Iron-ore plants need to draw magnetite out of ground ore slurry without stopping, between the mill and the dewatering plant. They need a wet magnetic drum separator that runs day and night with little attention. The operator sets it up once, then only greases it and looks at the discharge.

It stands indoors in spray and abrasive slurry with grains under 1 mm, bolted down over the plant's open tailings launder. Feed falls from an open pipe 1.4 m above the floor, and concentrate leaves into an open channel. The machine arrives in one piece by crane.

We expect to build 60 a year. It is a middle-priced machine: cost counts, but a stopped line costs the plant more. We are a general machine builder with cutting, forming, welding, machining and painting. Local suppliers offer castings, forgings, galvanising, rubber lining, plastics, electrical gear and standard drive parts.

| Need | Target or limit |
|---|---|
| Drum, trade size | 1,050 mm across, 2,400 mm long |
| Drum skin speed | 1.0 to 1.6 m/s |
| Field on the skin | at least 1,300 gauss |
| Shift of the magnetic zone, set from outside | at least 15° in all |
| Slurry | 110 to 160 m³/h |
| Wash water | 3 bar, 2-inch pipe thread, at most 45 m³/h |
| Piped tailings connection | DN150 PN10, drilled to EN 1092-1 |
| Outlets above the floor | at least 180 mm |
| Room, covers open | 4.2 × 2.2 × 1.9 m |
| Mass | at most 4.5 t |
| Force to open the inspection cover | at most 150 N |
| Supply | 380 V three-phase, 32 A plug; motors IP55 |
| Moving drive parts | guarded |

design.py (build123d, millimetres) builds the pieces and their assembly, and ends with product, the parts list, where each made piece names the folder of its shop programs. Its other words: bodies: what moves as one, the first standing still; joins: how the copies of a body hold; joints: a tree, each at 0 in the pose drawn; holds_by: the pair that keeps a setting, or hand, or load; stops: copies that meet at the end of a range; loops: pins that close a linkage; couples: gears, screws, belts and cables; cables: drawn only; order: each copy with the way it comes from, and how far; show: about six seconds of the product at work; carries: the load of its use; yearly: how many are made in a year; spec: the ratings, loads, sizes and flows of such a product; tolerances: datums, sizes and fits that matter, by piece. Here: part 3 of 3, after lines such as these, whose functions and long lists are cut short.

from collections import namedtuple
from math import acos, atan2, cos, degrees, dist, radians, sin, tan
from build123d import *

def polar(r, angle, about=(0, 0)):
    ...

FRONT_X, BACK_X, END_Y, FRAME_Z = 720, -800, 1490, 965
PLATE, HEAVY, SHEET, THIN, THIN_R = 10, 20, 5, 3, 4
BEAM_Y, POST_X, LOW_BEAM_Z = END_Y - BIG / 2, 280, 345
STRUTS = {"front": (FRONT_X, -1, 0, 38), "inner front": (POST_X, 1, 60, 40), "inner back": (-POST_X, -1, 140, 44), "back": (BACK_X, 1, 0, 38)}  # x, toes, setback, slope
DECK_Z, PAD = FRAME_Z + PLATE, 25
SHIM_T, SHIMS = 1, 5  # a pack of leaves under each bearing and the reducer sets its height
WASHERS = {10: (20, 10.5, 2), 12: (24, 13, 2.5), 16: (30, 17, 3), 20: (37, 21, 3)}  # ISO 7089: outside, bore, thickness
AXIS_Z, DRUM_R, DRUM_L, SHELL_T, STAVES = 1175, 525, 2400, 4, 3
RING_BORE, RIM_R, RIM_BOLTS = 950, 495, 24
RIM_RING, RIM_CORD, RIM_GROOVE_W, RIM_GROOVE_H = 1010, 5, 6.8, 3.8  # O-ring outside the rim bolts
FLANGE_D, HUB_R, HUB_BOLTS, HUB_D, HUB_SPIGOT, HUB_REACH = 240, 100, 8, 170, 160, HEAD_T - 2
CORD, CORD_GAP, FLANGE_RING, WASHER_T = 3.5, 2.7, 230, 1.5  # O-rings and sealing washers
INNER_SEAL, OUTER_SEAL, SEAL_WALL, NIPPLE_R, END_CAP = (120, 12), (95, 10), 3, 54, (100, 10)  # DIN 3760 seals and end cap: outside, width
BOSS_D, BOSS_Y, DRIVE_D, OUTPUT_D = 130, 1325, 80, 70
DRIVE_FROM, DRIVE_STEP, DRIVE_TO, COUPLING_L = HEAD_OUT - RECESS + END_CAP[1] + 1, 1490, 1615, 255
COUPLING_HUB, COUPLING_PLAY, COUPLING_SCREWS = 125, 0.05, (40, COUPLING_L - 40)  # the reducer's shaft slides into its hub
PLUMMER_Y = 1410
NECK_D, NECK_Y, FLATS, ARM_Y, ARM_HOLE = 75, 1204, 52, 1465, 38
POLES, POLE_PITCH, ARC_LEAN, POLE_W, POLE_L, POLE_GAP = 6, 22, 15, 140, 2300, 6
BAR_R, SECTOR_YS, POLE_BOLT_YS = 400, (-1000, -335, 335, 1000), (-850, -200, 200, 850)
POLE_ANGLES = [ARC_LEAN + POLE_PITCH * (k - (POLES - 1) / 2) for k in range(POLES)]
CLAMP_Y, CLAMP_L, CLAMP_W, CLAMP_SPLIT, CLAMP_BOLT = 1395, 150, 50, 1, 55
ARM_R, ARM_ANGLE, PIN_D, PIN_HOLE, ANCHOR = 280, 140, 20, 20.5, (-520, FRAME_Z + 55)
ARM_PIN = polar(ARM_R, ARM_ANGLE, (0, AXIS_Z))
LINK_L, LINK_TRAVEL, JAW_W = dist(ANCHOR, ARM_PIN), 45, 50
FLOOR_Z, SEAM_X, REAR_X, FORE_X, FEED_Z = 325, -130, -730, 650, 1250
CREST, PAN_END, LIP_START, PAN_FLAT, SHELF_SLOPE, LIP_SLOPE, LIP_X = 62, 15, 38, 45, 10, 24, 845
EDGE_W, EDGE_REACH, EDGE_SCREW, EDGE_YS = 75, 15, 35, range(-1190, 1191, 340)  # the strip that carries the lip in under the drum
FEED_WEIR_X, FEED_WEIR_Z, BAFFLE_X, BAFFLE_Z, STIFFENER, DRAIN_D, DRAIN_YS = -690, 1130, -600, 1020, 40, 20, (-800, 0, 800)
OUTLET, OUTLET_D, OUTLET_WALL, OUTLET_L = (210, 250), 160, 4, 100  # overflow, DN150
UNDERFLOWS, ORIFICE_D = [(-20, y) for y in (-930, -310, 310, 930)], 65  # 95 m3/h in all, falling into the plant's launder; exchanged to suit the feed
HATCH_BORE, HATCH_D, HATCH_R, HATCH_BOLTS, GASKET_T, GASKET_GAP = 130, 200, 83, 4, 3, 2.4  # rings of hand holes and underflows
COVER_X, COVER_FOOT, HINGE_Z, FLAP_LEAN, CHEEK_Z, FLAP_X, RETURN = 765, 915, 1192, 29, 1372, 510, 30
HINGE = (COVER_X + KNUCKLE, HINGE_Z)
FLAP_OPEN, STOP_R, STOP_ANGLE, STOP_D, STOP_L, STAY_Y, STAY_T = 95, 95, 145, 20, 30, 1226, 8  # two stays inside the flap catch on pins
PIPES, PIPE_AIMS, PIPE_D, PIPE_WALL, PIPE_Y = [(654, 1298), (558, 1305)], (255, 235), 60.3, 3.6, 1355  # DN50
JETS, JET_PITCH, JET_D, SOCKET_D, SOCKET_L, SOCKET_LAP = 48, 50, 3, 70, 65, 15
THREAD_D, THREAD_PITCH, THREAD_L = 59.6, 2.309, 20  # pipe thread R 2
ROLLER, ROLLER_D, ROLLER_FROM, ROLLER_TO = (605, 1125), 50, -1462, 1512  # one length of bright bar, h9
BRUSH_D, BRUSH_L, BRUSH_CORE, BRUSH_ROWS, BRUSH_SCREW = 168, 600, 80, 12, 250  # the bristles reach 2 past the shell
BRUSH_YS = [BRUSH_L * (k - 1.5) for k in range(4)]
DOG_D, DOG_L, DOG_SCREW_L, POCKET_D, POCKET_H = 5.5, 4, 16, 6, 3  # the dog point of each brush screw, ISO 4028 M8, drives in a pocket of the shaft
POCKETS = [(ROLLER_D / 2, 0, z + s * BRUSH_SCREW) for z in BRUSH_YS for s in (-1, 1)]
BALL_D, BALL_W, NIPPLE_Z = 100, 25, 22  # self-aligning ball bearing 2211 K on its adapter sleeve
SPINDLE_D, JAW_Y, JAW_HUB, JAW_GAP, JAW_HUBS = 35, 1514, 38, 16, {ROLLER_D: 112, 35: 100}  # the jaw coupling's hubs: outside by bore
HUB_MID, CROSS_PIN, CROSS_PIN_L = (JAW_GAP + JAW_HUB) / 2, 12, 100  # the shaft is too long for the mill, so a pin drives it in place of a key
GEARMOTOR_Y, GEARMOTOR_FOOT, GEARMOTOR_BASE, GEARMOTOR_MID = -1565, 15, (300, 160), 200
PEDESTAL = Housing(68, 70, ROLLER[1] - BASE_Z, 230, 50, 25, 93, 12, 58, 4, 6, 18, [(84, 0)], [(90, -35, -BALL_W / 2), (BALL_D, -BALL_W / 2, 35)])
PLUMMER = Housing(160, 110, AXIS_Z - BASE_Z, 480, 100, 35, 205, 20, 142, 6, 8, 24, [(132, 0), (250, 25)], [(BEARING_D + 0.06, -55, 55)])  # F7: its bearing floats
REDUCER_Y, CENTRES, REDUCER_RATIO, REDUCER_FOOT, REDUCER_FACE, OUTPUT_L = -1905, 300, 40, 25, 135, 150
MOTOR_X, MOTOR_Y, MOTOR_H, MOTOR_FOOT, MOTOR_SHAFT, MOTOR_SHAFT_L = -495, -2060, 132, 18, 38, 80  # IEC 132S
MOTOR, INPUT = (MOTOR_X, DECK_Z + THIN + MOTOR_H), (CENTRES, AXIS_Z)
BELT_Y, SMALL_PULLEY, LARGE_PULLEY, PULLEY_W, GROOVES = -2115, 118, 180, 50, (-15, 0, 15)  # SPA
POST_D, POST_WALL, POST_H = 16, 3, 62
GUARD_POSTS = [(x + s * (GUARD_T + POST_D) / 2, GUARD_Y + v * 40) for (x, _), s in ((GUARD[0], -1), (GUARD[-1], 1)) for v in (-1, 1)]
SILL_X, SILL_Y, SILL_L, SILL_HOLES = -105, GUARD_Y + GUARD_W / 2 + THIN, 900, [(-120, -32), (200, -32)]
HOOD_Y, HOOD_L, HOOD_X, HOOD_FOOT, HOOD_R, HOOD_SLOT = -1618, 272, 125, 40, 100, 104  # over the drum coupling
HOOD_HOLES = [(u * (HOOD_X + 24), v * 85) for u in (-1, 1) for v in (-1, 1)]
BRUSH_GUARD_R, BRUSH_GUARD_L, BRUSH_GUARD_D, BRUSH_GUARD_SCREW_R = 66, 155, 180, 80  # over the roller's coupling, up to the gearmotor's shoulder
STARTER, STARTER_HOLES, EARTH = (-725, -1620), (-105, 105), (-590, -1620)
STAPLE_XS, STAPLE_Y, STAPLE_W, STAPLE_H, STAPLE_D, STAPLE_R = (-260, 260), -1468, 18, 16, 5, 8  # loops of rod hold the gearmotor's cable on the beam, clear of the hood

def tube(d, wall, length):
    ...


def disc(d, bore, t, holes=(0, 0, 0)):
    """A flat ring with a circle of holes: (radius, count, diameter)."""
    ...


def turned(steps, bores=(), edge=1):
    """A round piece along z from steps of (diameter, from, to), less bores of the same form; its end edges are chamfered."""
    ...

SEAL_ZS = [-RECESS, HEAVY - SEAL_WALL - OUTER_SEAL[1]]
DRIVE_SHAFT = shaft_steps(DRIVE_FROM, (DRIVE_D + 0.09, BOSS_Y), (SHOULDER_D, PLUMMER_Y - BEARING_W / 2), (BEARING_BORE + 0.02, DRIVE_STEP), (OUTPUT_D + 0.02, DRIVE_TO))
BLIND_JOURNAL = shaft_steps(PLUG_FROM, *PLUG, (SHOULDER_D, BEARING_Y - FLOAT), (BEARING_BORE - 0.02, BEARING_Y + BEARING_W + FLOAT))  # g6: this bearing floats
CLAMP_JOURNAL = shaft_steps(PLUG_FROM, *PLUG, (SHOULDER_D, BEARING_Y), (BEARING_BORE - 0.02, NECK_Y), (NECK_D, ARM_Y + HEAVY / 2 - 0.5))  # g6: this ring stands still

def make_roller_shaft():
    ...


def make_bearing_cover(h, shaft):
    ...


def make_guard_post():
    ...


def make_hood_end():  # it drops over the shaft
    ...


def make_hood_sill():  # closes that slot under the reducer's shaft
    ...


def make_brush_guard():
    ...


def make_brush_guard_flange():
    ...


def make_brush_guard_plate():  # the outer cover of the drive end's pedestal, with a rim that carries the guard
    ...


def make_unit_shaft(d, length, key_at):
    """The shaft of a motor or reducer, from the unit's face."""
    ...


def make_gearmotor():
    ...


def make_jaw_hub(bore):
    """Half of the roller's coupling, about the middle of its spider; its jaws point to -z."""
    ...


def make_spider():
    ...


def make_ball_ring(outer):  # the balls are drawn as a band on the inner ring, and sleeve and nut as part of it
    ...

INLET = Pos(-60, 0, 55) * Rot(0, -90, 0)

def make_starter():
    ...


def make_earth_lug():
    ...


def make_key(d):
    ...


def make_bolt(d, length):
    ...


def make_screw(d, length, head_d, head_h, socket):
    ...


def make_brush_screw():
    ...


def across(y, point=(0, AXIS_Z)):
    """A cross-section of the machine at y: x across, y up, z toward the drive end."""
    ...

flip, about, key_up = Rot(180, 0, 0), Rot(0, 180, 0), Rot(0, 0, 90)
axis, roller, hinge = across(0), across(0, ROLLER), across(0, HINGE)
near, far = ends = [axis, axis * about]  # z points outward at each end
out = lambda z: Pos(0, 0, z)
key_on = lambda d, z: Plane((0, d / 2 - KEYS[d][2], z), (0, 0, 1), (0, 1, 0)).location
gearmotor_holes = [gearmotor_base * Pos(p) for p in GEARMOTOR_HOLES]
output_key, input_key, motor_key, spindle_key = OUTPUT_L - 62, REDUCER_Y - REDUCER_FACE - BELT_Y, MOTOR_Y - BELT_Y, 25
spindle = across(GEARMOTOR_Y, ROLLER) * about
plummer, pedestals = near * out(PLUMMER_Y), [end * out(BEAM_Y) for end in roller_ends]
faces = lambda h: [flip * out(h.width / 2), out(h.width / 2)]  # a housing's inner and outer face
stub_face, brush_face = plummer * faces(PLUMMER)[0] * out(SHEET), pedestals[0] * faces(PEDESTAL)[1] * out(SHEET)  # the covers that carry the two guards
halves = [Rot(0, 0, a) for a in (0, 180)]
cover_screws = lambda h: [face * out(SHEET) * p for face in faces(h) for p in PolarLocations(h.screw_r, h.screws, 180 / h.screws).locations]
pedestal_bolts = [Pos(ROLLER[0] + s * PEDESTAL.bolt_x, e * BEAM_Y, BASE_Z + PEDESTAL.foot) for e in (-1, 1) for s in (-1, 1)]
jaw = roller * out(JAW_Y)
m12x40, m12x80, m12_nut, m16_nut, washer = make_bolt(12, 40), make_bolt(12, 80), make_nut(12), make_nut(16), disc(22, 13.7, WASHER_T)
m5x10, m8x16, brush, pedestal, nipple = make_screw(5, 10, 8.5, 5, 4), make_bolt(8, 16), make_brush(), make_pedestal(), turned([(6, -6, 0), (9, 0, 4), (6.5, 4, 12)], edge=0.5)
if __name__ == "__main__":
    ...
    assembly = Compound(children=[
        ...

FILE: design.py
        *[across(y) * make_hood_end() for y in (HOOD_Y - HOOD_L / 2, HOOD_Y + HOOD_L / 2 + THIN)],  # Hood end
        across(HOOD_Y - HOOD_L / 2 + SHEET + 1, (0, DECK_Z)) * make_hood_sill(),  # Hood sill-1
        *[Pos(x, y, DECK_Z + POST_H / 2) * make_guard_post() for x, y in GUARD_POSTS],  # Guard post
        *[Pos(x, y, DECK_Z + POST_H) * make_screw(8, 70, 13, 8, 6) for x, y in GUARD_POSTS],  # Guard screw
        Pos(*STARTER, DECK_Z) * make_starter(),  # Starter-1
        Pos(*STARTER, DECK_Z) * INLET * turned([(32, -12, 0), (64, 0, 50)], [(54, 15, 50)]),  # Mains socket-1

        *[Pos(STARTER[0], STARTER[1] + y, DECK_Z + 4) * make_bolt(8, 12) for y in STARTER_HOLES],  # M8 bolt
        *[Pos(SILL_X + x, SILL_Y + y, DECK_Z + THIN) * make_bolt(8, 12) for x, y in SILL_HOLES],  # M8 bolt
        *[Pos(x, HOOD_Y + y, DECK_Z + THIN) * make_bolt(8, 12) for x, y in HOOD_HOLES],  # M8 bolt
        Pos(*EARTH, DECK_Z) * make_earth_lug(),  # Earth lug-1
        Pos(*EARTH, DECK_Z + 1) * make_bolt(8, 12),  # Earth screw-1

        roller * make_roller_shaft(),  # Roller shaft-1
        *[roller * out(z) * brush for z in BRUSH_YS],  # Brush
        *[roller * Pos(at) * Rot(0, 90, 0) * out(DOG_SCREW_L - POCKET_H) * make_brush_screw() for at in POCKETS],  # Brush screw
        *[place * pedestal for place in pedestals],  # Pedestal
        *[place * make_ball_ring(False) for place in pedestals],  # Pedestal ring
        *[place * make_ball_ring(True) for place in pedestals],  # Pedestal outer ring
        *[pedestals[e] * faces(PEDESTAL)[f] * make_bearing_cover(PEDESTAL, ROLLER_D) for e, f in ((0, 0), (1, 0), (1, 1))],  # Pedestal cover
        pedestals[0] * faces(PEDESTAL)[1] * make_brush_guard_plate(),  # Brush guard plate-1
        *[brush_face * half * make_brush_guard_flange() for half in halves],  # Brush guard flange
        *[brush_face * half * out(SHEET) * make_brush_guard() for half in halves],  # Brush guard
        *[brush_face * out(SHEET) * p * m5x10 for p in PolarLocations(BRUSH_GUARD_SCREW_R, 4, 45).locations],  # Brush guard screw
        *[place * screw * make_bolt(6, 16) for place in pedestals for screw in cover_screws(PEDESTAL)],  # Pedestal screw
        *[place * Pos(0, PEDESTAL.r - 0.4, NIPPLE_Z) * Rot(-90, 0, 0) * nipple for place in pedestals],  # Grease nipple
        *[place * disc(*WASHERS[12]) for place in pedestal_bolts],  # M12 washer
        *[place * out(WASHERS[12][2]) * make_bolt(12, 50) for place in pedestal_bolts],  # Pedestal bolt
        jaw * out(-HUB_MID) * Rot(0, 90, 0) * tube(CROSS_PIN + 0.08, 2.5, CROSS_PIN_L),  # Cross pin-1
        jaw * about * make_jaw_hub(ROLLER_D),  # Roller hub-1
        jaw * make_spider(),  # Spider-1
        jaw * make_jaw_hub(SPINDLE_D),  # Gearmotor hub-1
        jaw * Pos(SPINDLE_D / 2 + 30, 0, HUB_MID) * Rot(0, 90, 0) * make_screw(10, 30, 0, 0, 5),  # Set screw-1
        *[near * Pos(OUTPUT_D / 2 + 30, 0, DRIVE_STEP + z) * Rot(0, 90, 0) * make_screw(10, 30, 0, 0, 5) for z in COUPLING_SCREWS],  # Coupling screw
        across(GEARMOTOR_Y, ROLLER) * make_gearmotor(),  # Gearmotor-1
        spindle * make_unit_shaft(SPINDLE_D, 50, spindle_key),  # Gearmotor shaft-1
        spindle * key_on(SPINDLE_D, spindle_key) * make_key(SPINDLE_D),  # Small key-3
        *[place * out(HEAVY + GEARMOTOR_FOOT) * make_bolt(12, 65) for place in gearmotor_holes],  # Gearmotor bolt
        *[place * out(-PLATE) * flip * disc(*WASHERS[12]) for place in gearmotor_holes],  # M12 washer
        *[place * out(-PLATE - WASHERS[12][2]) * flip * m12_nut for place in gearmotor_holes],  # M12 nut
    ])


def copies(name, *numbers):
    """Copies by their numbers; one number n gives the first n."""
    return [f"{name}-{k}" for k in (numbers if len(numbers) > 1 else range(1, numbers[0] + 1))]


def span(name, first, last):
    return copies(name, *range(first, last + 1))


def put(names, way, travel, **more):
    return {"put": [names] if isinstance(names, str) else names, "from": way, "travel": travel, **more}


def lead(names, *path):
    return {"put": names, "path": list(path)}


def join(kind, first, *others):
    return [[first, other, kind] for other in others]


def made(material, finish, *names):
    return {name: {"folder": name.lower().replace(" ", "_"), "material": material, "finish": finish} for name in names}


def bought(what, *names, **more):
    return {name: {"bought": what, **more} for name in names}


def tapped(d, pitch, *holes, male=False):
    return [{"male": male, "d": d, "pitch": pitch, "from": a, "to": b} for a, b in holes]


GREY, STEEL, STAINLESS = "#626b7a paint", "mild steel S235", "stainless steel 304"
PX, NX, PY, NY, PZ, NZ = [1, 0, 0], [-1, 0, 0], [0, 1, 0], [0, -1, 0], [0, 0, 1], [0, 0, -1]
FLAP_OUT, LIP_UP = [cos(radians(FLAP_LEAN)), 0, sin(radians(FLAP_LEAN))], [sin(radians(LIP_SLOPE)), 0, cos(radians(LIP_SLOPE))]
TANK_SHEETS = ["Tank back-1", "Tank front-1", "Weir-1", "Feed pan-1", "Discharge lip-1", "Feed weir-1", "Baffle-1", "Cover sheet-1"]
on_axis = lambda point, y=0: [point[0], y, point[1]]
JAW_COUPLING = "elastic jaw coupling, 315 Nm, bore 50 with a cross hole, bore 35 with keyway and set screw"

pieces = {
    **made(STEEL, GREY, "Foot", "Leg", "Post", "Lower rail", "Upper rail", "Gusset", "Lifting lug", "Side bearer", "Inner bearer", "Edge beam",
           "Front strut", "Back strut", "Inner front strut", "Inner back strut", "Deck", "Gearmotor pad", "Pedestal pad", "Plummer pad", "Stool", "Link lug",
           "Drive end wall", "Far end wall", "Tank back", "Tank front", "Weir", "Baffle", "Outlet pipe", "Outlet flange", "Tank foot", "Cheek pad", "Spray pipe",
           "Cover sheet", "Port cover", "Flap", "Handle", "Launder front", "Launder back", "Launder drive end", "Launder far end", "Launder bracket",
           "Guard band", "Guard face", "Guard back", "Guard sill", "Motor tray", "Guard post", "Shaft shroud", "Coupling guard", "Hood end", "Hood sill", "Jack lug",
           "Feed weir", "Hatch ring", "Hatch cover", "Pipe collar", "Flap stay", "Stop pin", "Magnet shaft", "Sector", "Pole bar", "End plate", "Clamp half",
           "Pedestal cover", "Plummer back cover", "Plummer front cover",
           "Stub guard", "Stub guard flange", "Brush guard", "Brush guard flange", "Brush guard plate"),
    **made("cast iron", "#7b828e paint", "Pedestal", "Plummer block"),
    **made("structural steel S355", GREY, "Cross beam", "Blind journal", "Clamp journal", "Hub", "Seal cover", "Drive flange", "Arm"),
    **made("steel C45", "blackened steel", "Drive shaft"),
    **made(STAINLESS, GREY, "Feed pan", "Discharge lip", "Roller shaft"),
    **made(STAINLESS, "stainless steel", "Shell stave", "End ring", "Orifice plate", "Lip strip", "Scale", "Pedestal shim", "Plummer shim", "Clamp shim", "Reducer shim"),
    **made("aluminium 5052-H32", "#ccd4d2 paint", "Head"),
    **made("aluminium 5052-H32", "#26282c paint", "Arrow"),
    **made("rubber EPDM", "black rubber", "Hatch gasket"),
    **made("brass C260", "#4a4220 paint", "Rating plate"),
    **made(STEEL, GREY, "Cable clip"),
    **bought("three-phase motor 380 V 5.5 kW 1450 rpm, IEC 132S B3, IP55", "Motor", finish="#4f8296 paint", material="cast iron", grams=60000),
    **bought("three-phase motor 380 V 5.5 kW 1450 rpm, IEC 132S B3, IP55", "Motor shaft", finish="steel", material="steel C45"),
    **bought("two-stage helical gear reducer, 300 centres, 40:1", "Reducer", finish="#1f8a68 paint", material="cast iron", grams=190000),
    **bought("two-stage helical gear reducer, 300 centres, 40:1", "Reducer input", "Reducer output", finish="steel", material="steel C45"),
    **bought("cycloidal gearmotor 380 V 1.5 kW, 17:1, 85 rpm, IP55", "Gearmotor", finish="#4f8296 paint", material="cast iron", grams=48000),
    **bought("cycloidal gearmotor 380 V 1.5 kW, 17:1, 85 rpm, IP55", "Gearmotor shaft", finish="steel", material="steel C45"),
    **bought("twin motor starter 380 V 32 A with switch, fuses, overload relays, emergency stop and earth terminal, IP65", "Starter", finish="light grey paint", material="steel DC01", grams=4000,
             threads=tapped(32, 1.5, ([-60, 0, 55], [-44, 0, 55]))),
    **bought("mains inlet socket CEE 380 V 32 A, three phases and earth, IP67", "Mains socket", finish="#b02820 plastic", material="PA6",
             threads=tapped(32, 1.5, ([0, 0, 0], [0, 0, -12]), male=True)),  # its mounting is drawn as one thread
    **bought("sealed self-aligning ball bearing 2211 K-2RS on adapter sleeve H311, 50 x 100 x 25", "Pedestal ring", "Pedestal outer ring", finish="steel", material="bearing steel 100Cr6"),
    **bought("sealed spherical roller bearing 2216-2RS C3, 80 x 140 x 40", "Bearing inner ring", "Bearing outer ring", finish="steel", material="bearing steel 100Cr6"),
    **bought("roller brush 168 x 600, nylon bristles in a tapped core, bore 50", "Brush", finish="black plastic", material="nylon bristle", grams=3500,
             threads=tapped(8, 1.25, *[([BRUSH_CORE / 2, 0, z], [ROLLER_D / 2, 0, z]) for z in (-BRUSH_SCREW, BRUSH_SCREW)])),
    **bought(JAW_COUPLING, "Roller hub", finish="blackened steel", material="steel C45"),
    **bought(JAW_COUPLING, "Gearmotor hub", finish="blackened steel", material="steel C45", threads=tapped(10, 1.5, [[d / 2, 0, HUB_MID] for d in (JAW_HUBS[SPINDLE_D], SPINDLE_D)])),
    **bought(JAW_COUPLING, "Spider", finish="black rubber", material="rubber NBR"),
    **bought("flexible pin coupling 220, keyed bores 70 with set screws, 3150 Nm", "Drum coupling", finish="blackened steel", material="steel C45",
             threads=tapped(10, 1.5, *[[[0, -d / 2, z] for d in (COUPLING_HUB, OUTPUT_D)] for z in COUPLING_SCREWS])),
    **bought("V-belt pulley SPA 118 x 3 with taper bush 2012, bore 38", "Motor pulley", finish="blackened steel", material="cast iron"),
    **bought("V-belt pulley SPA 180 x 3 with taper bush 2517, bore 38", "Reducer pulley", finish="blackened steel", material="cast iron"),
    **bought("banded V-belt 3 x SPA 2060", "Belt", finish="black rubber", material="rubber CR"),
    **{f"{side} pole": {"bought": f"ferrite magnet bar 2300 x 140 x 96 in a stainless can, {side.lower()} face out", "finish": "stainless steel", "material": STAINLESS,
                        "grams": 150000, "threads": tapped(12, 1.75, *[([y, 0, 0], [y, 0, 26]) for y in POLE_BOLT_YS])} for side in ("North", "South")},
    **bought("self-locking screw turnbuckle M24, jaw and jaw, 90 travel", "Turnbuckle body", "Turnbuckle rod", finish="zinc steel", material="steel C45"),
    **bought("steel butt hinge 110 x 90 x 3", "Fixed leaf", "Flap leaf", finish=GREY, material=STEEL),
    **bought("radial shaft seal 75 x 95 x 10, NBR", "Shaft seal", finish="black rubber", material="rubber NBR"),
    **bought("radial shaft seal 75 x 120 x 12, NBR", "Inner seal", finish="black rubber", material="rubber NBR"),
    **bought("rubber-coated sealing end cap 100 x 10, NBR", "End cap", finish="black rubber", material="rubber NBR"),
    **bought("circlip DIN 471 80 x 2.5", "Circlip", finish="blackened steel", material="spring steel", flexible=True),
    **bought("hexagon bolt with a plain shank, ISO 4014 M20 x 80", "Link pin", finish="stainless steel", material=STAINLESS,
             threads=tapped(20, 2.5, ([0, 0, -34], [0, 0, -80]), male=True)),
    **bought(f"ORING {FLANGE_RING}x{CORD}", "Flange O-ring", material="rubber NBR"), **bought(f"ORING {RIM_RING}x{RIM_CORD}", "Rim O-ring", material="rubber NBR"),
    **bought("bonded sealing washer M12, 13.7 x 22 x 1.5, stainless with an NBR lip", "Head washer", "Hub washer", finish="stainless steel", material=STAINLESS),
    **bought("ring terminal 6 mm2 for M8, earth", "Earth lug", finish="tin", material="copper"),
    **bought("weld-on pipe socket DN50, Rp 2", "Pipe socket", finish="#8a8d96 paint", material=STEEL),
    **bought("screw-on pipe cap DN50, Rp 2", "Pipe cap", finish=GREY, material=STEEL, threads=tapped(THREAD_D, THREAD_PITCH, ([0, 0, 0], [0, 0, THREAD_L]))),
    **bought("screw-down grease cup M14 x 1.5", "Grease cup", finish="brass", material="brass C360", threads=tapped(14, 1.5, ([0, 0, 0], [0, 0, -12]), male=True)),
    **bought("grease nipple DIN 71412 M6", "Grease nipple", finish="zinc steel", material=STEEL, threads=tapped(6, 1, ([0, 0, 0], [0, 0, -6]), male=True)),
    **bought("parallel key DIN 6885 A 22 x 14 x 100", "Flange key", finish="steel", material="steel C45"),
    **bought("parallel key DIN 6885 A 20 x 12 x 110", "Large key", finish="steel", material="steel C45"),
    **bought("spring pin ISO 8752 12 x 100", "Cross pin", finish="blackened steel", material="spring steel"),
    **bought("parallel key DIN 6885 A 10 x 8 x 40", "Small key", finish="steel", material="steel C45"),
    **bought("ISO4017 M12x40 with thread lock", "Head bolt", finish="stainless steel", material=STAINLESS), **bought("ISO4017 M12x80 with thread lock", "Hub bolt", finish="stainless steel", material=STAINLESS),
    **bought("ISO4017 M12x65", "Gearmotor bolt"), **bought("ISO4017 M12x50 with thread lock", "Pedestal bolt"), **bought("ISO4017 M12x40 with thread lock", "Pole bolt"),
    **bought("ISO4017 M12x30", "Tank bolt"), **bought("ISO4017 M8x12", "M8 bolt", "Earth screw"), **bought("ISO4017 M10x50", "Motor bolt"), **bought("ISO7089 M10", "Motor washer"),

    **bought("ISO4017 M16x70", "Reducer bolt"), **bought("ISO4017 M16x220", "Clamp bolt"), **bought("ISO4017 M16x35 with thread lock", "Arm bolt"), **bought("ISO4017 M20x60 with thread lock", "Plummer bolt"),
    **bought("ISO4017 M8x16", "Hatch bolt", "Pinch bolt", finish="stainless steel", material=STAINLESS), **bought("ISO7040 M20", "M20 nut", finish="stainless steel", material=STAINLESS),
    **bought("ISO4017 M12x100", "Motor jack"), **bought("ISO4017 M12x45", "Clamp jack"), **bought("ISO4017 M8x20", "Plummer screw"), **bought("ISO4017 M6x16", "Pedestal screw"),
    **bought("ISO7089 M12", "M12 washer"), **bought("ISO7089 M16", "M16 washer"), **bought("ISO7089 M20", "M20 washer"),
    **bought("dog-point set screw ISO 4028 M8 x 16 with thread lock", "Brush screw", finish="stainless steel", material=STAINLESS,
             threads=tapped(8, 1.25, ([0, 0, 0], [0, 0, DOG_L - DOG_SCREW_L]), male=True)),
    **bought("ISO7040 M10", "M10 nut"), **bought("ISO7040 M12", "M12 nut"), **bought("ISO7040 M16", "M16 nut"),
    **bought("ISO4762 M8x70", "Guard screw", finish="zinc steel"), **bought("ISO4762 M5x12 with thread lock", "Arrow screw", finish="#26282c paint", material=STAINLESS),
    **bought("ISO4762 M5x10", "Port screw", "Lip screw", "Scale screw", "Brush guard screw", finish="stainless steel", material=STAINLESS), **bought("ISO4026 M10x30 with thread lock", "Set screw", "Coupling screw"),
    **bought("RIVET 4x6", "Hinge rivet", finish=GREY), **bought("RIVET 4x4", "Plate rivet"),
}

pieces["Plummer block"]["threads"] = tapped(14, 1.5, ([0, PLUMMER.r, 0], [0, PLUMMER.r - 18, 0]))
pieces["Spray pipe"]["threads"] = tapped(THREAD_D, THREAD_PITCH, ([0, 0, -PIPE_Y], [0, 0, THREAD_L - PIPE_Y]), male=True)

joins = [
    # MIG on carbon steel; TIG on stainless, with 309L filler where the two meet. Butt seams in the shell and the tank's floor
    *[j for k in range(4) for j in join("weld", f"Leg-{k + 1}", f"Foot-{k + 1}", f"Lifting lug-{k + 1}", f"Gusset-{k + 1}", f"Lower rail-{k // 2 + 1}",
                                        f"Upper rail-{k // 2 + 1}", *copies("Cross beam", k % 2 + 1, k % 2 + 3))],
    *[j for k in range(4) for j in join("weld", f"Post-{k + 1}", f"Gusset-{k + 5}", *copies("Cross beam", k % 2 + 1, k % 2 + 3))],
    *join("weld", "Cross beam-1", *copies("Gusset", 1, 3, 5, 7), *copies("Inner bearer", 2), "Plummer pad-1", "Pedestal pad-1", *copies("Cable clip", 2)),
    *join("weld", "Cross beam-2", *copies("Gusset", 2, 4, 6, 8), "Stool-1", "Link lug-1", "Pedestal pad-2"),
    *join("weld", "Edge beam-1", *copies("Side bearer", 2), *copies("Inner bearer", 2)),
    *join("weld", "Leg-1", "Side bearer-1", "Front strut-1"), *join("weld", "Leg-3", "Side bearer-2", "Back strut-1"),
    *join("weld", "Side bearer-1", "Front strut-1"), *join("weld", "Side bearer-2", "Back strut-1"),
    *join("weld", "Inner front strut-1", "Inner bearer-1", "Post-1"), *join("weld", "Inner back strut-1", "Inner bearer-2", "Post-3"),

    *join("weld", "Deck-1", "Edge beam-1", *copies("Side bearer", 2), *copies("Inner bearer", 2), "Gearmotor pad-1", "Hood sill-1", *copies("Jack lug", 2)),
    *join("weld", "Stool-1", *copies("Jack lug", 3, 4)), *join("weld", "Coupling guard-1", *copies("Hood end", 2)),
    *join("weld", "Drive end wall-1", *TANK_SHEETS, "Cheek pad-1", *copies("Tank foot", 1, 3), "Stop pin-1"),
    *join("weld", "Far end wall-1", *TANK_SHEETS, *copies("Tank foot", 2, 4), *copies("Hatch ring", 2), "Stop pin-2", *copies("Pipe collar", 2)),
    *join("weld", "Tank front-1", "Tank back-1", "Weir-1", "Discharge lip-1", "Outlet pipe-1", *span("Hatch ring", 3, 6)), *join("weld", "Feed pan-1", "Tank back-1", "Feed weir-1"),
    *join("weld", "Outlet pipe-1", "Outlet flange-1"), *join("weld", "Spray pipe-1", "Pipe socket-1"), *join("weld", "Spray pipe-2", "Pipe socket-2"),
    *join("weld", "Launder drive end-1", "Launder front-1", "Launder back-1", "Launder bracket-1"),
    *join("weld", "Launder far end-1", "Launder front-1", "Launder back-1", "Launder bracket-2"),
    *join("weld", "Flap-1", *copies("Handle", 2), *copies("Flap stay", 2)), *join("weld", "Guard band-1", "Guard face-1", "Guard back-1", *copies("Guard post", 4)),
    *join("weld", "Guard sill-1", "Shaft shroud-1"),
    *[j for k in (1, 2) for name in ("Stub guard", "Brush guard") for j in join("weld", f"{name}-{k}", f"{name} flange-{k}")],
    *join("weld", "Magnet shaft-1", "Blind journal-1", "Clamp journal-1", *copies("Sector", 4)),
    *[j for sector in copies("Sector", 4) for j in join("weld", sector, *copies("Pole bar", POLES))],
    *[j for k in range(STAVES) for j in join("weld", f"Shell stave-{k + 1}", f"Shell stave-{(k + 1) % STAVES + 1}", *copies("End ring", 2))],
    # Fits. The drive flange is shrunk on, and its end cap goes in once it is cold; the coupling is a light drive fit on the stub and a sliding fit on the reducer, with a key and a set screw in each hub
    *join("press", "Hub-1", "Bearing outer ring-1"), *join("press", "Hub-2", "Bearing outer ring-2"), *join("press", "Seal cover-1", "Inner seal-1", "Shaft seal-1"),
    *join("press", "Drive shaft-1", "Drive flange-1", "Bearing inner ring-3", "Drum coupling-1"), *join("press", "Drive flange-1", "End cap-1"),
    *join("press", "Roller shaft-1", *copies("Pedestal ring", 2)),  # their nuts draw the adapter sleeves up to an interference fit
    *join("press", "Cross pin-1", "Roller shaft-1", "Roller hub-1"),
    *join("press", "Motor shaft-1", "Motor pulley-1"), *join("press", "Reducer input-1", "Reducer pulley-1"),  # screws draw their taper bushes tight
    # Rivets
    *[j for k in range(12) for j in join("stake", f"Hinge rivet-{k + 1}", f"Fixed leaf-{k // 4 + 1}", "Cover sheet-1")],
    *[j for k in range(12) for j in join("stake", f"Hinge rivet-{k + 13}", f"Flap leaf-{k // 4 + 1}", "Flap-1")],
]

downward = lambda angle, length: on_axis(polar(length, angle - 90))
pole_ways = [downward(a, 1) for a in POLE_ANGLES]
pole_names = [f"{('North', 'South')[k % 2]} pole-{k // 2 + 1}" for k in range(POLES)]
magnet_steps = [
    put("Magnet shaft-1", PZ, 200), *[put(f"Sector-{k}", way, 1000) for k, way in ((2, NY), (3, PY), (1, NY), (4, PY))],
    put("Blind journal-1", NY, 100), put("Clamp journal-1", PY, 100), *[put(f"Pole bar-{k + 1}", way, 200) for k, way in enumerate(pole_ways)],
    *[put(name, way, 200) for name, way in zip(pole_names, pole_ways)],
    *[lead(span("Pole bolt", 4 * k + 1, 4 * k + 4), downward(a, -50), downward(a + (35 if a < ARC_LEAN else -35), -900)) for k, a in enumerate(POLE_ANGLES)],
]
shell_steps = [put("End ring-1", NY, 50), put("Shell stave-1", [0.5, 0, 0.866], 600), put("End ring-2", PY, 50), put("Shell stave-2", NX, 600), put("Shell stave-3", [0.5, 0, -0.866], 600)]
stub_steps = [  # pressed up on the bench, where the anvil reaches the shaft's end; the cap goes in last
    put("Drive shaft-1", PZ, 50), put("Flange key-1", PZ, 30), put("Drive flange-1", PY, 150),
    {"group": "plummer", "steps": [put("Plummer block-1", PZ, 50), put("Plummer back cover-1", PY, 30), put(copies("Plummer screw", 2, 5), PY, 30), put("Grease cup-1", PZ, 30)]},
    put("@plummer", NY, 300), put(["Bearing inner ring-3", "Bearing outer ring-3"], NY, 250), put("Circlip-2", NY, 200), put("Plummer front cover-1", NY, 170),
    put(span("Plummer screw", 7, 12), NY, 30), put("Large key-1", PZ, 30), put("Drum coupling-1", NY, 150), put("Coupling screw-1", PX, 50), put("End cap-1", PY, 40),
]
drum_steps = [
    {"group": "magnets", "steps": magnet_steps}, {"group": "shell", "steps": shell_steps}, put("@magnets", PZ, 50),
    lead(["@shell"], downward(ARC_LEAN, 150), [0, -2600, 0]),
    *[step for k, way in ((1, NY), (2, PY)) for step in (
        {"group": f"hub {k}", "steps": [put(f"Hub-{k}", way, 50), put([f"Bearing inner ring-{k}", f"Bearing outer ring-{k}"], way, 80)]},
        put(f"@hub {k}", way, 400), put(f"Rim O-ring-{k}", way, 400), put(f"Head-{k}", way, 400),
        put(span("Head washer", RIM_BOLTS * (k - 1) + 1, RIM_BOLTS * k), way, 30), put(span("Head bolt", RIM_BOLTS * (k - 1) + 1, RIM_BOLTS * k), way, 60),
        put(f"Arrow-{k}", way, 30), put(span("Arrow screw", 2 * k - 1, 2 * k), way, 30), put(f"Flange O-ring-{k}", way, 300))],
    {"group": "seals", "steps": [put("Seal cover-1", PZ, 50), put("Shaft seal-1", NY, 60), put("Inner seal-1", NY, 40), put("Grease nipple-1", PY, 30)]},
    put("Circlip-1", PY, 320), put("@seals", PY, 320),
    put(span("Hub washer", HUB_BOLTS + 1, 2 * HUB_BOLTS), PY, 30), put(span("Hub bolt", HUB_BOLTS + 1, 2 * HUB_BOLTS), PY, 100),
    {"group": "stub", "steps": stub_steps}, put("@stub", NY, 60),
    *[lead(copies(name, *half), [0, -85, 0], [0, 0, way * 150]) for name in ("Hub washer", "Hub bolt") for half, way in ((range(1, 5), 1), (range(5, 9), -1))],
]
HATCH_SIDES = [(1, 2, PY), (3, 6, NZ)]  # first and last copy, and the way they face
tank_steps = [
    put("Drive end wall-1", PZ, 50), put("Tank front-1", PY, 50), put("Tank back-1", NX, 100), put("Far end wall-1", PY, 50),
    put("Outlet pipe-1", NZ, 50), put("Outlet flange-1", NZ, 50), *[put(span("Hatch ring", a, b), way, 30) for a, b, way in HATCH_SIDES],
    *[put(name, PZ, 1100) for name in ("Weir-1", "Feed pan-1", "Discharge lip-1", "Feed weir-1", "Baffle-1")], put("Cover sheet-1", PX, 200),
    put(copies("Tank foot", 1, 3), NY, 50), put(copies("Tank foot", 2, 4), PY, 50), put("Cheek pad-1", NY, 50),
    put(copies("Pipe collar", 2), PY, 50), put("Stop pin-1", PY, 50), put("Stop pin-2", NY, 50),
]


def pedestal_steps(k, way):
    inward = [-v for v in way]
    return [{"group": f"pedestal {k}", "steps": [put(f"Pedestal-{k}", PZ, 50), put(f"Pedestal cover-{k}", inward, 30), put(span("Pedestal screw", 8 * k - 7, 8 * k - 4), inward, 30),
                                                 put(f"Grease nipple-{k + 1}", PZ, 30)]},
            put(f"@pedestal {k}", way, 160), put([f"Pedestal ring-{k}", f"Pedestal outer ring-{k}"], way, 120), put(("Brush guard plate-1", "Pedestal cover-3")[k - 1], way, 70),
            put(span("Pedestal screw", 8 * k - 3, 8 * k), way, 30)]


order = [
    put(copies("Foot", 4), PZ, 50), put(copies("Leg", 4), PZ, 50), put("Cross beam-3", NY, 200), put("Cross beam-4", PY, 200), put(copies("Post", 4), PZ, 700),
    put(copies("Cross beam", 2), PZ, 100), put(["Lower rail-1", "Upper rail-1"], PX, 100), put(["Lower rail-2", "Upper rail-2"], NX, 100),
    put(copies("Gusset", 1, 3, 6, 8), NY, 200), put(copies("Gusset", 2, 4, 5, 7), PY, 200), put(copies("Lifting lug", 2), PX, 50), put(copies("Lifting lug", 3, 4), NX, 50),
    put(copies("Side bearer", 2) + copies("Inner bearer", 2), NY, 50), put("Edge beam-1", NY, 100),
    put([f"{name.capitalize()} strut-1" for name in STRUTS], [0, -0.7071, -0.7071], 100),
    put(copies("Cable clip", 2), PZ, 50), put(["Plummer pad-1", *copies("Pedestal pad", 2), "Stool-1", "Link lug-1", "Deck-1"], PZ, 50), put(["Gearmotor pad-1", "Hood sill-1", *copies("Jack lug", 4)], PZ, 50),
    {"group": "tank", "steps": tank_steps}, put("@tank", PZ, 900), put(copies("Tank bolt", 4), PZ, 50),
    lead(copies("M12 nut", 2), [0, 0, -25], [-100, 0, 0]), lead(copies("M12 nut", 3, 4), [0, 0, -25], [100, 0, 0]),
    *[put(span("Hatch gasket", a, b), way, 30) for a, b, way in HATCH_SIDES], put(copies("Hatch cover", 2), PY, 30), put(copies("Orifice plate", 4), NZ, 30),
    *[put(span("Hatch bolt", HATCH_BOLTS * (a - 1) + 1, HATCH_BOLTS * b), way, 30) for a, b, way in HATCH_SIDES],
    put("Lip strip-1", LIP_UP, 30), put(copies("Lip screw", len(EDGE_YS)), LIP_UP, 30),
    {"group": "launder", "steps": [put("Launder back-1", PX, 50), put(["Launder drive end-1", "Launder far end-1"], PX, 50), put("Launder front-1", PX, 50),
                                   put("Launder bracket-1", NY, 50), put("Launder bracket-2", PY, 50)]},
    put("@launder", PX, 300), put(copies("Tank bolt", 5, 6), NZ, 50), lead(copies("M12 nut", 5, 6), [0, 0, 25], [-100, 0, 0]),
    put("Rating plate-1", PX, 20), put(copies("Plate rivet", 4), PX, 20),
    *[put([f"{name} shim-{k + 1}" for name in ("Clamp", "Plummer", "Pedestal", "Reducer")] + [f"{name} shim-{SHIMS + k + 1}" for name in ("Pedestal", "Reducer")], PZ, 50) for k in range(SHIMS)],
    {"group": "roller", "steps": [put("Roller shaft-1", PZ, 50), *[put(f"Brush-{k + 1}", NY, 2500 - BRUSH_L * k) for k in range(4)], put(copies("Brush screw", 8), PX, 70)]},
    put("@roller", PY, 3100), put("Port cover-1", PY, 250), put(copies("Port screw", 4), PY, 30), *pedestal_steps(1, NY), *pedestal_steps(2, PY),
    put(copies("M12 washer", 4), PZ, 30), put(copies("Pedestal bolt", 4), PZ, 55),
    put("Clamp half-1", PZ, 50), {"group": "drum", "steps": drum_steps}, put("@drum", PZ, 900), put("Clamp jack-1", NX, 50), put("Clamp jack-2", PX, 50),
    put(copies("M20 washer", 2), PZ, 30), put(copies("Plummer bolt", 2), PZ, 80), put("Clamp half-2", PZ, 80), put(copies("Clamp bolt", 2), PZ, 240),
    put(copies("M16 washer", 2), NZ, 45), put(copies("M16 nut", 2), NZ, 45), put("Scale-1", PY, 30), put(copies("Scale screw", 2), PY, 30),
    put("Arm-1", PY, 60), put("End plate-1", PY, 30), put("Arm bolt-1", PY, 50),
    put(["Turnbuckle body-1", "Turnbuckle rod-1"], [-0.6, 0, 0.8], 150), put(copies("Link pin", 2), PY, 90), put(copies("M20 nut", 2), NY, 35),
    put(copies("Motor jack", 2), PX, 100),
    {"group": "reducer", "steps": [put(["Reducer-1", "Reducer input-1", "Reducer output-1"], PZ, 50), put(["Large key-2", "Small key-1"], PZ, 30)]},
    put("@reducer", NY, 160), lead(copies("Reducer bolt", 2), [0, 0, 75], [-130, 0, 0]), put(copies("Reducer bolt", 3, 4), PZ, 80),
    put(span("M16 washer", 3, 6), NZ, 40), put(span("M16 nut", 3, 6), NZ, 40), put("Coupling screw-2", PX, 50),
    *[step for k, way, screws in ((1, PX, (1, 6)), (2, NX, (3, 4))) for step in (
        {"group": f"stub guard {k}", "steps": [put(f"Stub guard flange-{k}", PZ, 50), put(f"Stub guard-{k}", PY, 50)]},
        put(f"@stub guard {k}", way, 150), lead(copies("Plummer screw", *screws), [0, 30, 0], [150 * way[0], 0, 0]))],
    {"group": "hood", "steps": [put("Coupling guard-1", PZ, 50), put("Hood end-1", NY, 30), put("Hood end-2", PY, 30)]},
    put("@hood", PZ, 350), put(span("M8 bolt", 5, 8), PZ, 30), {"group": "sill", "steps": [put("Guard sill-1", PZ, 50), put("Shaft shroud-1", PY, 50)]},
    put("@sill", NY, 150), put(copies("M8 bolt", 3, 4), PZ, 30), put("Reducer pulley-1", NY, 80),
    put("Motor tray-1", PZ, 100), lead(["Motor-1", "Motor shaft-1"], [0, MOTOR_SHAFT_L + 5, 0], [0, 0, 300]), put(copies("Motor washer", 4), NZ, 30), put(copies("Motor bolt", 4), NZ, 55),
    lead(copies("M10 nut", 2), [0, 0, 18], [-40, 0, 0]), lead(copies("M10 nut", 3, 4), [0, 0, 18], [60, 0, 0]), put("Small key-2", PZ, 30), put("Motor pulley-1", NY, 80),
    {"put": ["Belt-1"], "in_place": "wound"},  # endless: it goes over the pulleys while the motor is slid inward
    {"group": "guard", "steps": [put("Guard face-1", PZ, 50), put("Guard band-1", PY, 50), put("Guard back-1", PY, 50),
                                 put(copies("Guard post", 2), NX, 30), put(copies("Guard post", 3, 4), PX, 30)]},
    put("@guard", PZ, 350), put(copies("Guard screw", 4), PZ, 90), put("Starter-1", PZ, 50), put(copies("M8 bolt", 2), PZ, 30), put("Mains socket-1", NX, 30),
    put("Earth lug-1", PZ, 20), put("Earth screw-1", PZ, 30),
    put(["Roller hub-1", "Spider-1", "Gearmotor hub-1"], NY, 70), put("Cross pin-1", PX, 110),
    {"group": "gearmotor", "steps": [put(["Gearmotor-1", "Gearmotor shaft-1"], PZ, 50), put("Small key-3", PZ, 30)]},
    put("@gearmotor", NY, 70), put(copies("Gearmotor bolt", 4), PZ, 70), put(span("M12 washer", 5, 8), NZ, 30), put(span("M12 nut", 7, 10), NZ, 30), put("Set screw-1", PX, 50),
    *[step for k, way, screws in ((1, PX, (1, 4)), (2, NX, (2, 3))) for step in (
        {"group": f"brush guard {k}", "steps": [put(f"Brush guard flange-{k}", PZ, 50), put(f"Brush guard-{k}", NY, 50)]},
        put(f"@brush guard {k}", way, 150), lead(copies("Brush guard screw", *screws), [0, -30, 0], [150 * way[0], 0, 0]))],
    *[step for k in (1, 2) for step in ({"group": f"pipe {k}", "steps": [put(f"Spray pipe-{k}", PZ, 50), put(f"Pipe socket-{k}", NY, 50)]}, put(f"@pipe {k}", NY, 2750))],
    put(copies("Pipe cap", 2), PY, 50), put(copies("Pinch bolt", 2), PZ, 30),
    {"group": "flap", "steps": [put("Flap-1", PZ, 50), put(copies("Handle", 2), PZ, 50), put(copies("Flap stay", 2), [-v for v in FLAP_OUT], 50)]},
    put("@flap", PX, 200, turn={"at": on_axis(HINGE), "axis": PY, "angle": FLAP_OPEN - 10}),
    *[put([f"Fixed leaf-{k}", f"Flap leaf-{k}"], PX, 50) for k in (1, 2, 3)], put(copies("Hinge rivet", 12), PX, 20), put(span("Hinge rivet", 13, 24), FLAP_OUT, 20),
]

MOTOR_RPM, ROLLER_RPM, KILOWATTS = 1450, 85, 5.5
DRUM_RPM = MOTOR_RPM * SMALL_PULLEY / LARGE_PULLEY / REDUCER_RATIO  # 24
CABLE_RUN = [([-420, STAPLE_Y, DECK_Z + 20], PX), *[([x, STAPLE_Y, FRAME_Z + 6], PX) for x in STAPLE_XS], ([375, STAPLE_Y, DECK_Z + 20], PX), ([438, -1540, DECK_Z + 20], NY),
             *[([x, y, DECK_Z + 7], way) for x, y, way in ((438, -1665, NY), (438, -1830, NY), (510, -1895, PX), (620, -1895, PX))]]
link_way = [(b - a) / LINK_L for a, b in zip(on_axis(ANCHOR), on_axis(ARM_PIN))]

product = {
    "name": "Wet magnetic drum separator",
    "yearly": 60,
    "pieces": pieces,
    "bodies": {
        "frame": ["Leg-1"],
        "magnets": ["Magnet shaft-1", "Blind journal-1", "Clamp journal-1", *copies("Sector", 4), *copies("Pole bar", POLES), *pole_names, *copies("Pole bolt", 4 * POLES),
                    *copies("Bearing inner ring", 2), "Circlip-1", "Arm-1", "End plate-1", "Arm bolt-1"],
        "drum": [*copies("Shell stave", STAVES), *[c for name in ("End ring", "Rim O-ring", "Head", "Arrow", "Hub", "Bearing outer ring", "Flange O-ring", "Large key") for c in copies(name, 2)],
                 *copies("Head washer", 2 * RIM_BOLTS), *copies("Head bolt", 2 * RIM_BOLTS), *copies("Arrow screw", 4), *copies("Hub washer", 2 * HUB_BOLTS), *copies("Hub bolt", 2 * HUB_BOLTS),
                 "Flange key-1", "End cap-1", "Seal cover-1", "Inner seal-1", "Shaft seal-1", "Grease nipple-1", "Drive flange-1", "Drive shaft-1", "Bearing inner ring-3", "Circlip-2",
                 "Drum coupling-1", *copies("Coupling screw", 2), "Reducer output-1"],
        "input": ["Reducer input-1", "Small key-1", "Reducer pulley-1"],
        "rotor": ["Motor shaft-1", "Small key-2", "Motor pulley-1"],
        "roller": ["Roller shaft-1", *copies("Brush", 4), *copies("Brush screw", 8), *copies("Pedestal ring", 2), "Cross pin-1", "Roller hub-1", "Spider-1", "Gearmotor hub-1",
                   "Set screw-1", "Small key-3", "Gearmotor shaft-1"],
        "flap": ["Flap-1", *copies("Handle", 2), *copies("Flap stay", 2), *copies("Flap leaf", 3), *span("Hinge rivet", 13, 24)],
        "link": ["Turnbuckle body-1", "Link pin-1", "M20 nut-1"],
        "link rod": ["Turnbuckle rod-1", "Link pin-2", "M20 nut-2"],
    },
    "joins": joins,
    "joints": [
        {"name": "motor", "type": "hinge", "on": "frame", "moves": "rotor", "at": on_axis(MOTOR, MOTOR_Y), "axis": NY},
        {"name": "reducer input", "type": "hinge", "on": "frame", "moves": "input", "at": on_axis(INPUT, REDUCER_Y - REDUCER_FACE), "axis": NY},
        {"name": "drum", "type": "hinge", "on": "frame", "moves": "drum", "at": [0, -PLUMMER_Y, AXIS_Z], "axis": NY},
        {"name": "roller", "type": "hinge", "on": "frame", "moves": "roller", "at": on_axis(ROLLER, -BEAM_Y), "axis": NY},
        {"name": "flap", "type": "hinge", "on": "frame", "moves": "flap", "at": on_axis(HINGE), "axis": PY, "range": [0, FLAP_OPEN], "holds_by": "hand"},
        {"name": "link", "type": "hinge", "on": "frame", "moves": "link", "at": on_axis(ANCHOR, ARM_Y), "axis": NY},
        {"name": "turnbuckle", "type": "slide", "on": "link", "moves": "link rod", "at": on_axis(ARM_PIN, ARM_Y), "axis": link_way, "range": [-LINK_TRAVEL, LINK_TRAVEL],
         "holds_by": ["Turnbuckle body-1", "Turnbuckle rod-1"]},  # a spanner turns its sleeve
        # The turnbuckle carries the magnets' weight and drag; the clamp takes up the play and keeps the shaft in place
        {"name": "magnet angle", "type": "hinge", "on": "frame", "moves": "magnets", "at": [0, CLAMP_Y, AXIS_Z], "axis": NY, "holds_by": ["Clamp half-2", "Clamp journal-1"]},
    ],
    "loops": [{"between": ["link rod", "magnets"], "at": on_axis(ARM_PIN, ARM_Y), "axis": NY}],
    "stops": [{"joint": "flap", "at": 0, "between": ["Flap-1", "Drive end wall-1"]}, {"joint": "flap", "at": FLAP_OPEN, "between": ["Flap stay-1", "Stop pin-1"]}],
    "couples": [{"follows": "reducer input", "drive": "motor", "between": ["Reducer pulley-1", "Motor pulley-1"], "belt": "Belt-1"},
                {"follows": "drum", "drive": "reducer input", "ratio": 1 / REDUCER_RATIO, "between": ["Reducer output-1", "Reducer input-1"]}],  # through the reducer's gears
    "cables": [  # three phases and earth from the starter to each motor, and the frame's earth wire
        {"d": 14, "finish": "black rubber", "through": [
            ["frame", [STARTER[0] - 25, STARTER[1] - 105, DECK_Z + 60], NY], ["frame", [STARTER[0] - 25, MOTOR_Y + 170, DECK_Z + 10], NY],
            ["frame", [MOTOR_X - 160, MOTOR_Y + 150, MOTOR[1] - 55], PZ]]},
        {"d": 5, "finish": "green plastic", "through": [["frame", [STARTER[0] + 70, STARTER[1], DECK_Z + 20], PX], ["frame", [EARTH[0] - 22, EARTH[1], DECK_Z + 3], PX]]},
        {"d": 11, "finish": "black rubber", "through": [
            ["frame", [STARTER[0] + 80, STARTER[1] + 55, DECK_Z + 40], PX], *[["frame", at, way] for at, way in CABLE_RUN],
            ["frame", [ROLLER[0] + 80, GEARMOTOR_Y - 330, ROLLER[1] - 76], PZ]]}],
    "order": order,
    "show": [{"move": {"flap": FLAP_OPEN}, "seconds": 1}, {"move": {"motor": 6 * MOTOR_RPM * 4, "roller": 6 * ROLLER_RPM * 4}, "seconds": 4, "steady": True}, {"move": {"flap": 0}, "seconds": 1}],

    "tolerances": {
        "Drive flange": {"features": [{"at": [0, 0, HEAVY], "size": "H6"}]},
        "Drive shaft": {"features": [{"at": [0, -d / 2, (a + b) / 2], "size": size} for (d, a, b), size in zip((DRIVE_SHAFT[0], *DRIVE_SHAFT[-2:]), ("h6", "js6", "js6"))]},
        "Hub": {"features": [{"at": [0, 0, 0], "size": "JS7"}]},
        "Seal cover": {"features": [{"at": [d / 2, 0, z + w / 2], "size": "H8"} for (d, w), z in zip((INNER_SEAL, OUTER_SEAL), SEAL_ZS)]},
        "Pedestal": {"features": [{"at": [BALL_D / 2, 0, 0], "size": "H7"}]},
        "Plummer block": {"features": [{"at": [PLUMMER.bores[0][0] / 2, 0, 0], "size": "JS7"}]},
        **{name: {"features": [{"at": [0, -d / 2, (a + b) / 2], "size": "js6"}]} for name, (d, a, b) in (
            ("Blind journal", BLIND_JOURNAL[3]), ("Clamp journal", CLAMP_JOURNAL[3]))},
    },
    "carries": [{"on": ["Tank front-1", "Tank back-1"], "newtons": 14000}, {"on": ["Launder drive end-1", "Launder far end-1"], "newtons": 2000}],  # slurry and concentrate
    "spec": {
        "volts": 380, "watts": 7000, "ip": 55, "rpm": MOTOR_RPM, "use": "wet", "mates": [["Outlet flange-1", "PCD 240"]],
        "loads": [{"joint": "drum", "newton_metres": round(9550 * KILOWATTS / DRUM_RPM)}, {"joint": "roller", "newton_metres": 160}, {"in": "Spray pipe-1", "bar": 3}],
        "flows": [  # wash water to a jet; slurry, taken as water, from the feed box to each outlet
            {"of": "water", "bar": 3, "in": on_axis(PIPES[0], -PIPE_Y - SOCKET_LAP), "out": on_axis(polar(PIPE_D / 2 - PIPE_WALL, PIPE_AIMS[0], PIPES[0]), JET_PITCH / 2), "bore": JET_D},
            *[{"of": "water", "bar": 0, "in": [FEED_WEIR_X - 100, 0, FEED_WEIR_Z], "out": [*outlet, FLOOR_Z - PLATE], "bore": 30} for outlet in (UNDERFLOWS[1], OUTLET)]],
    },
}
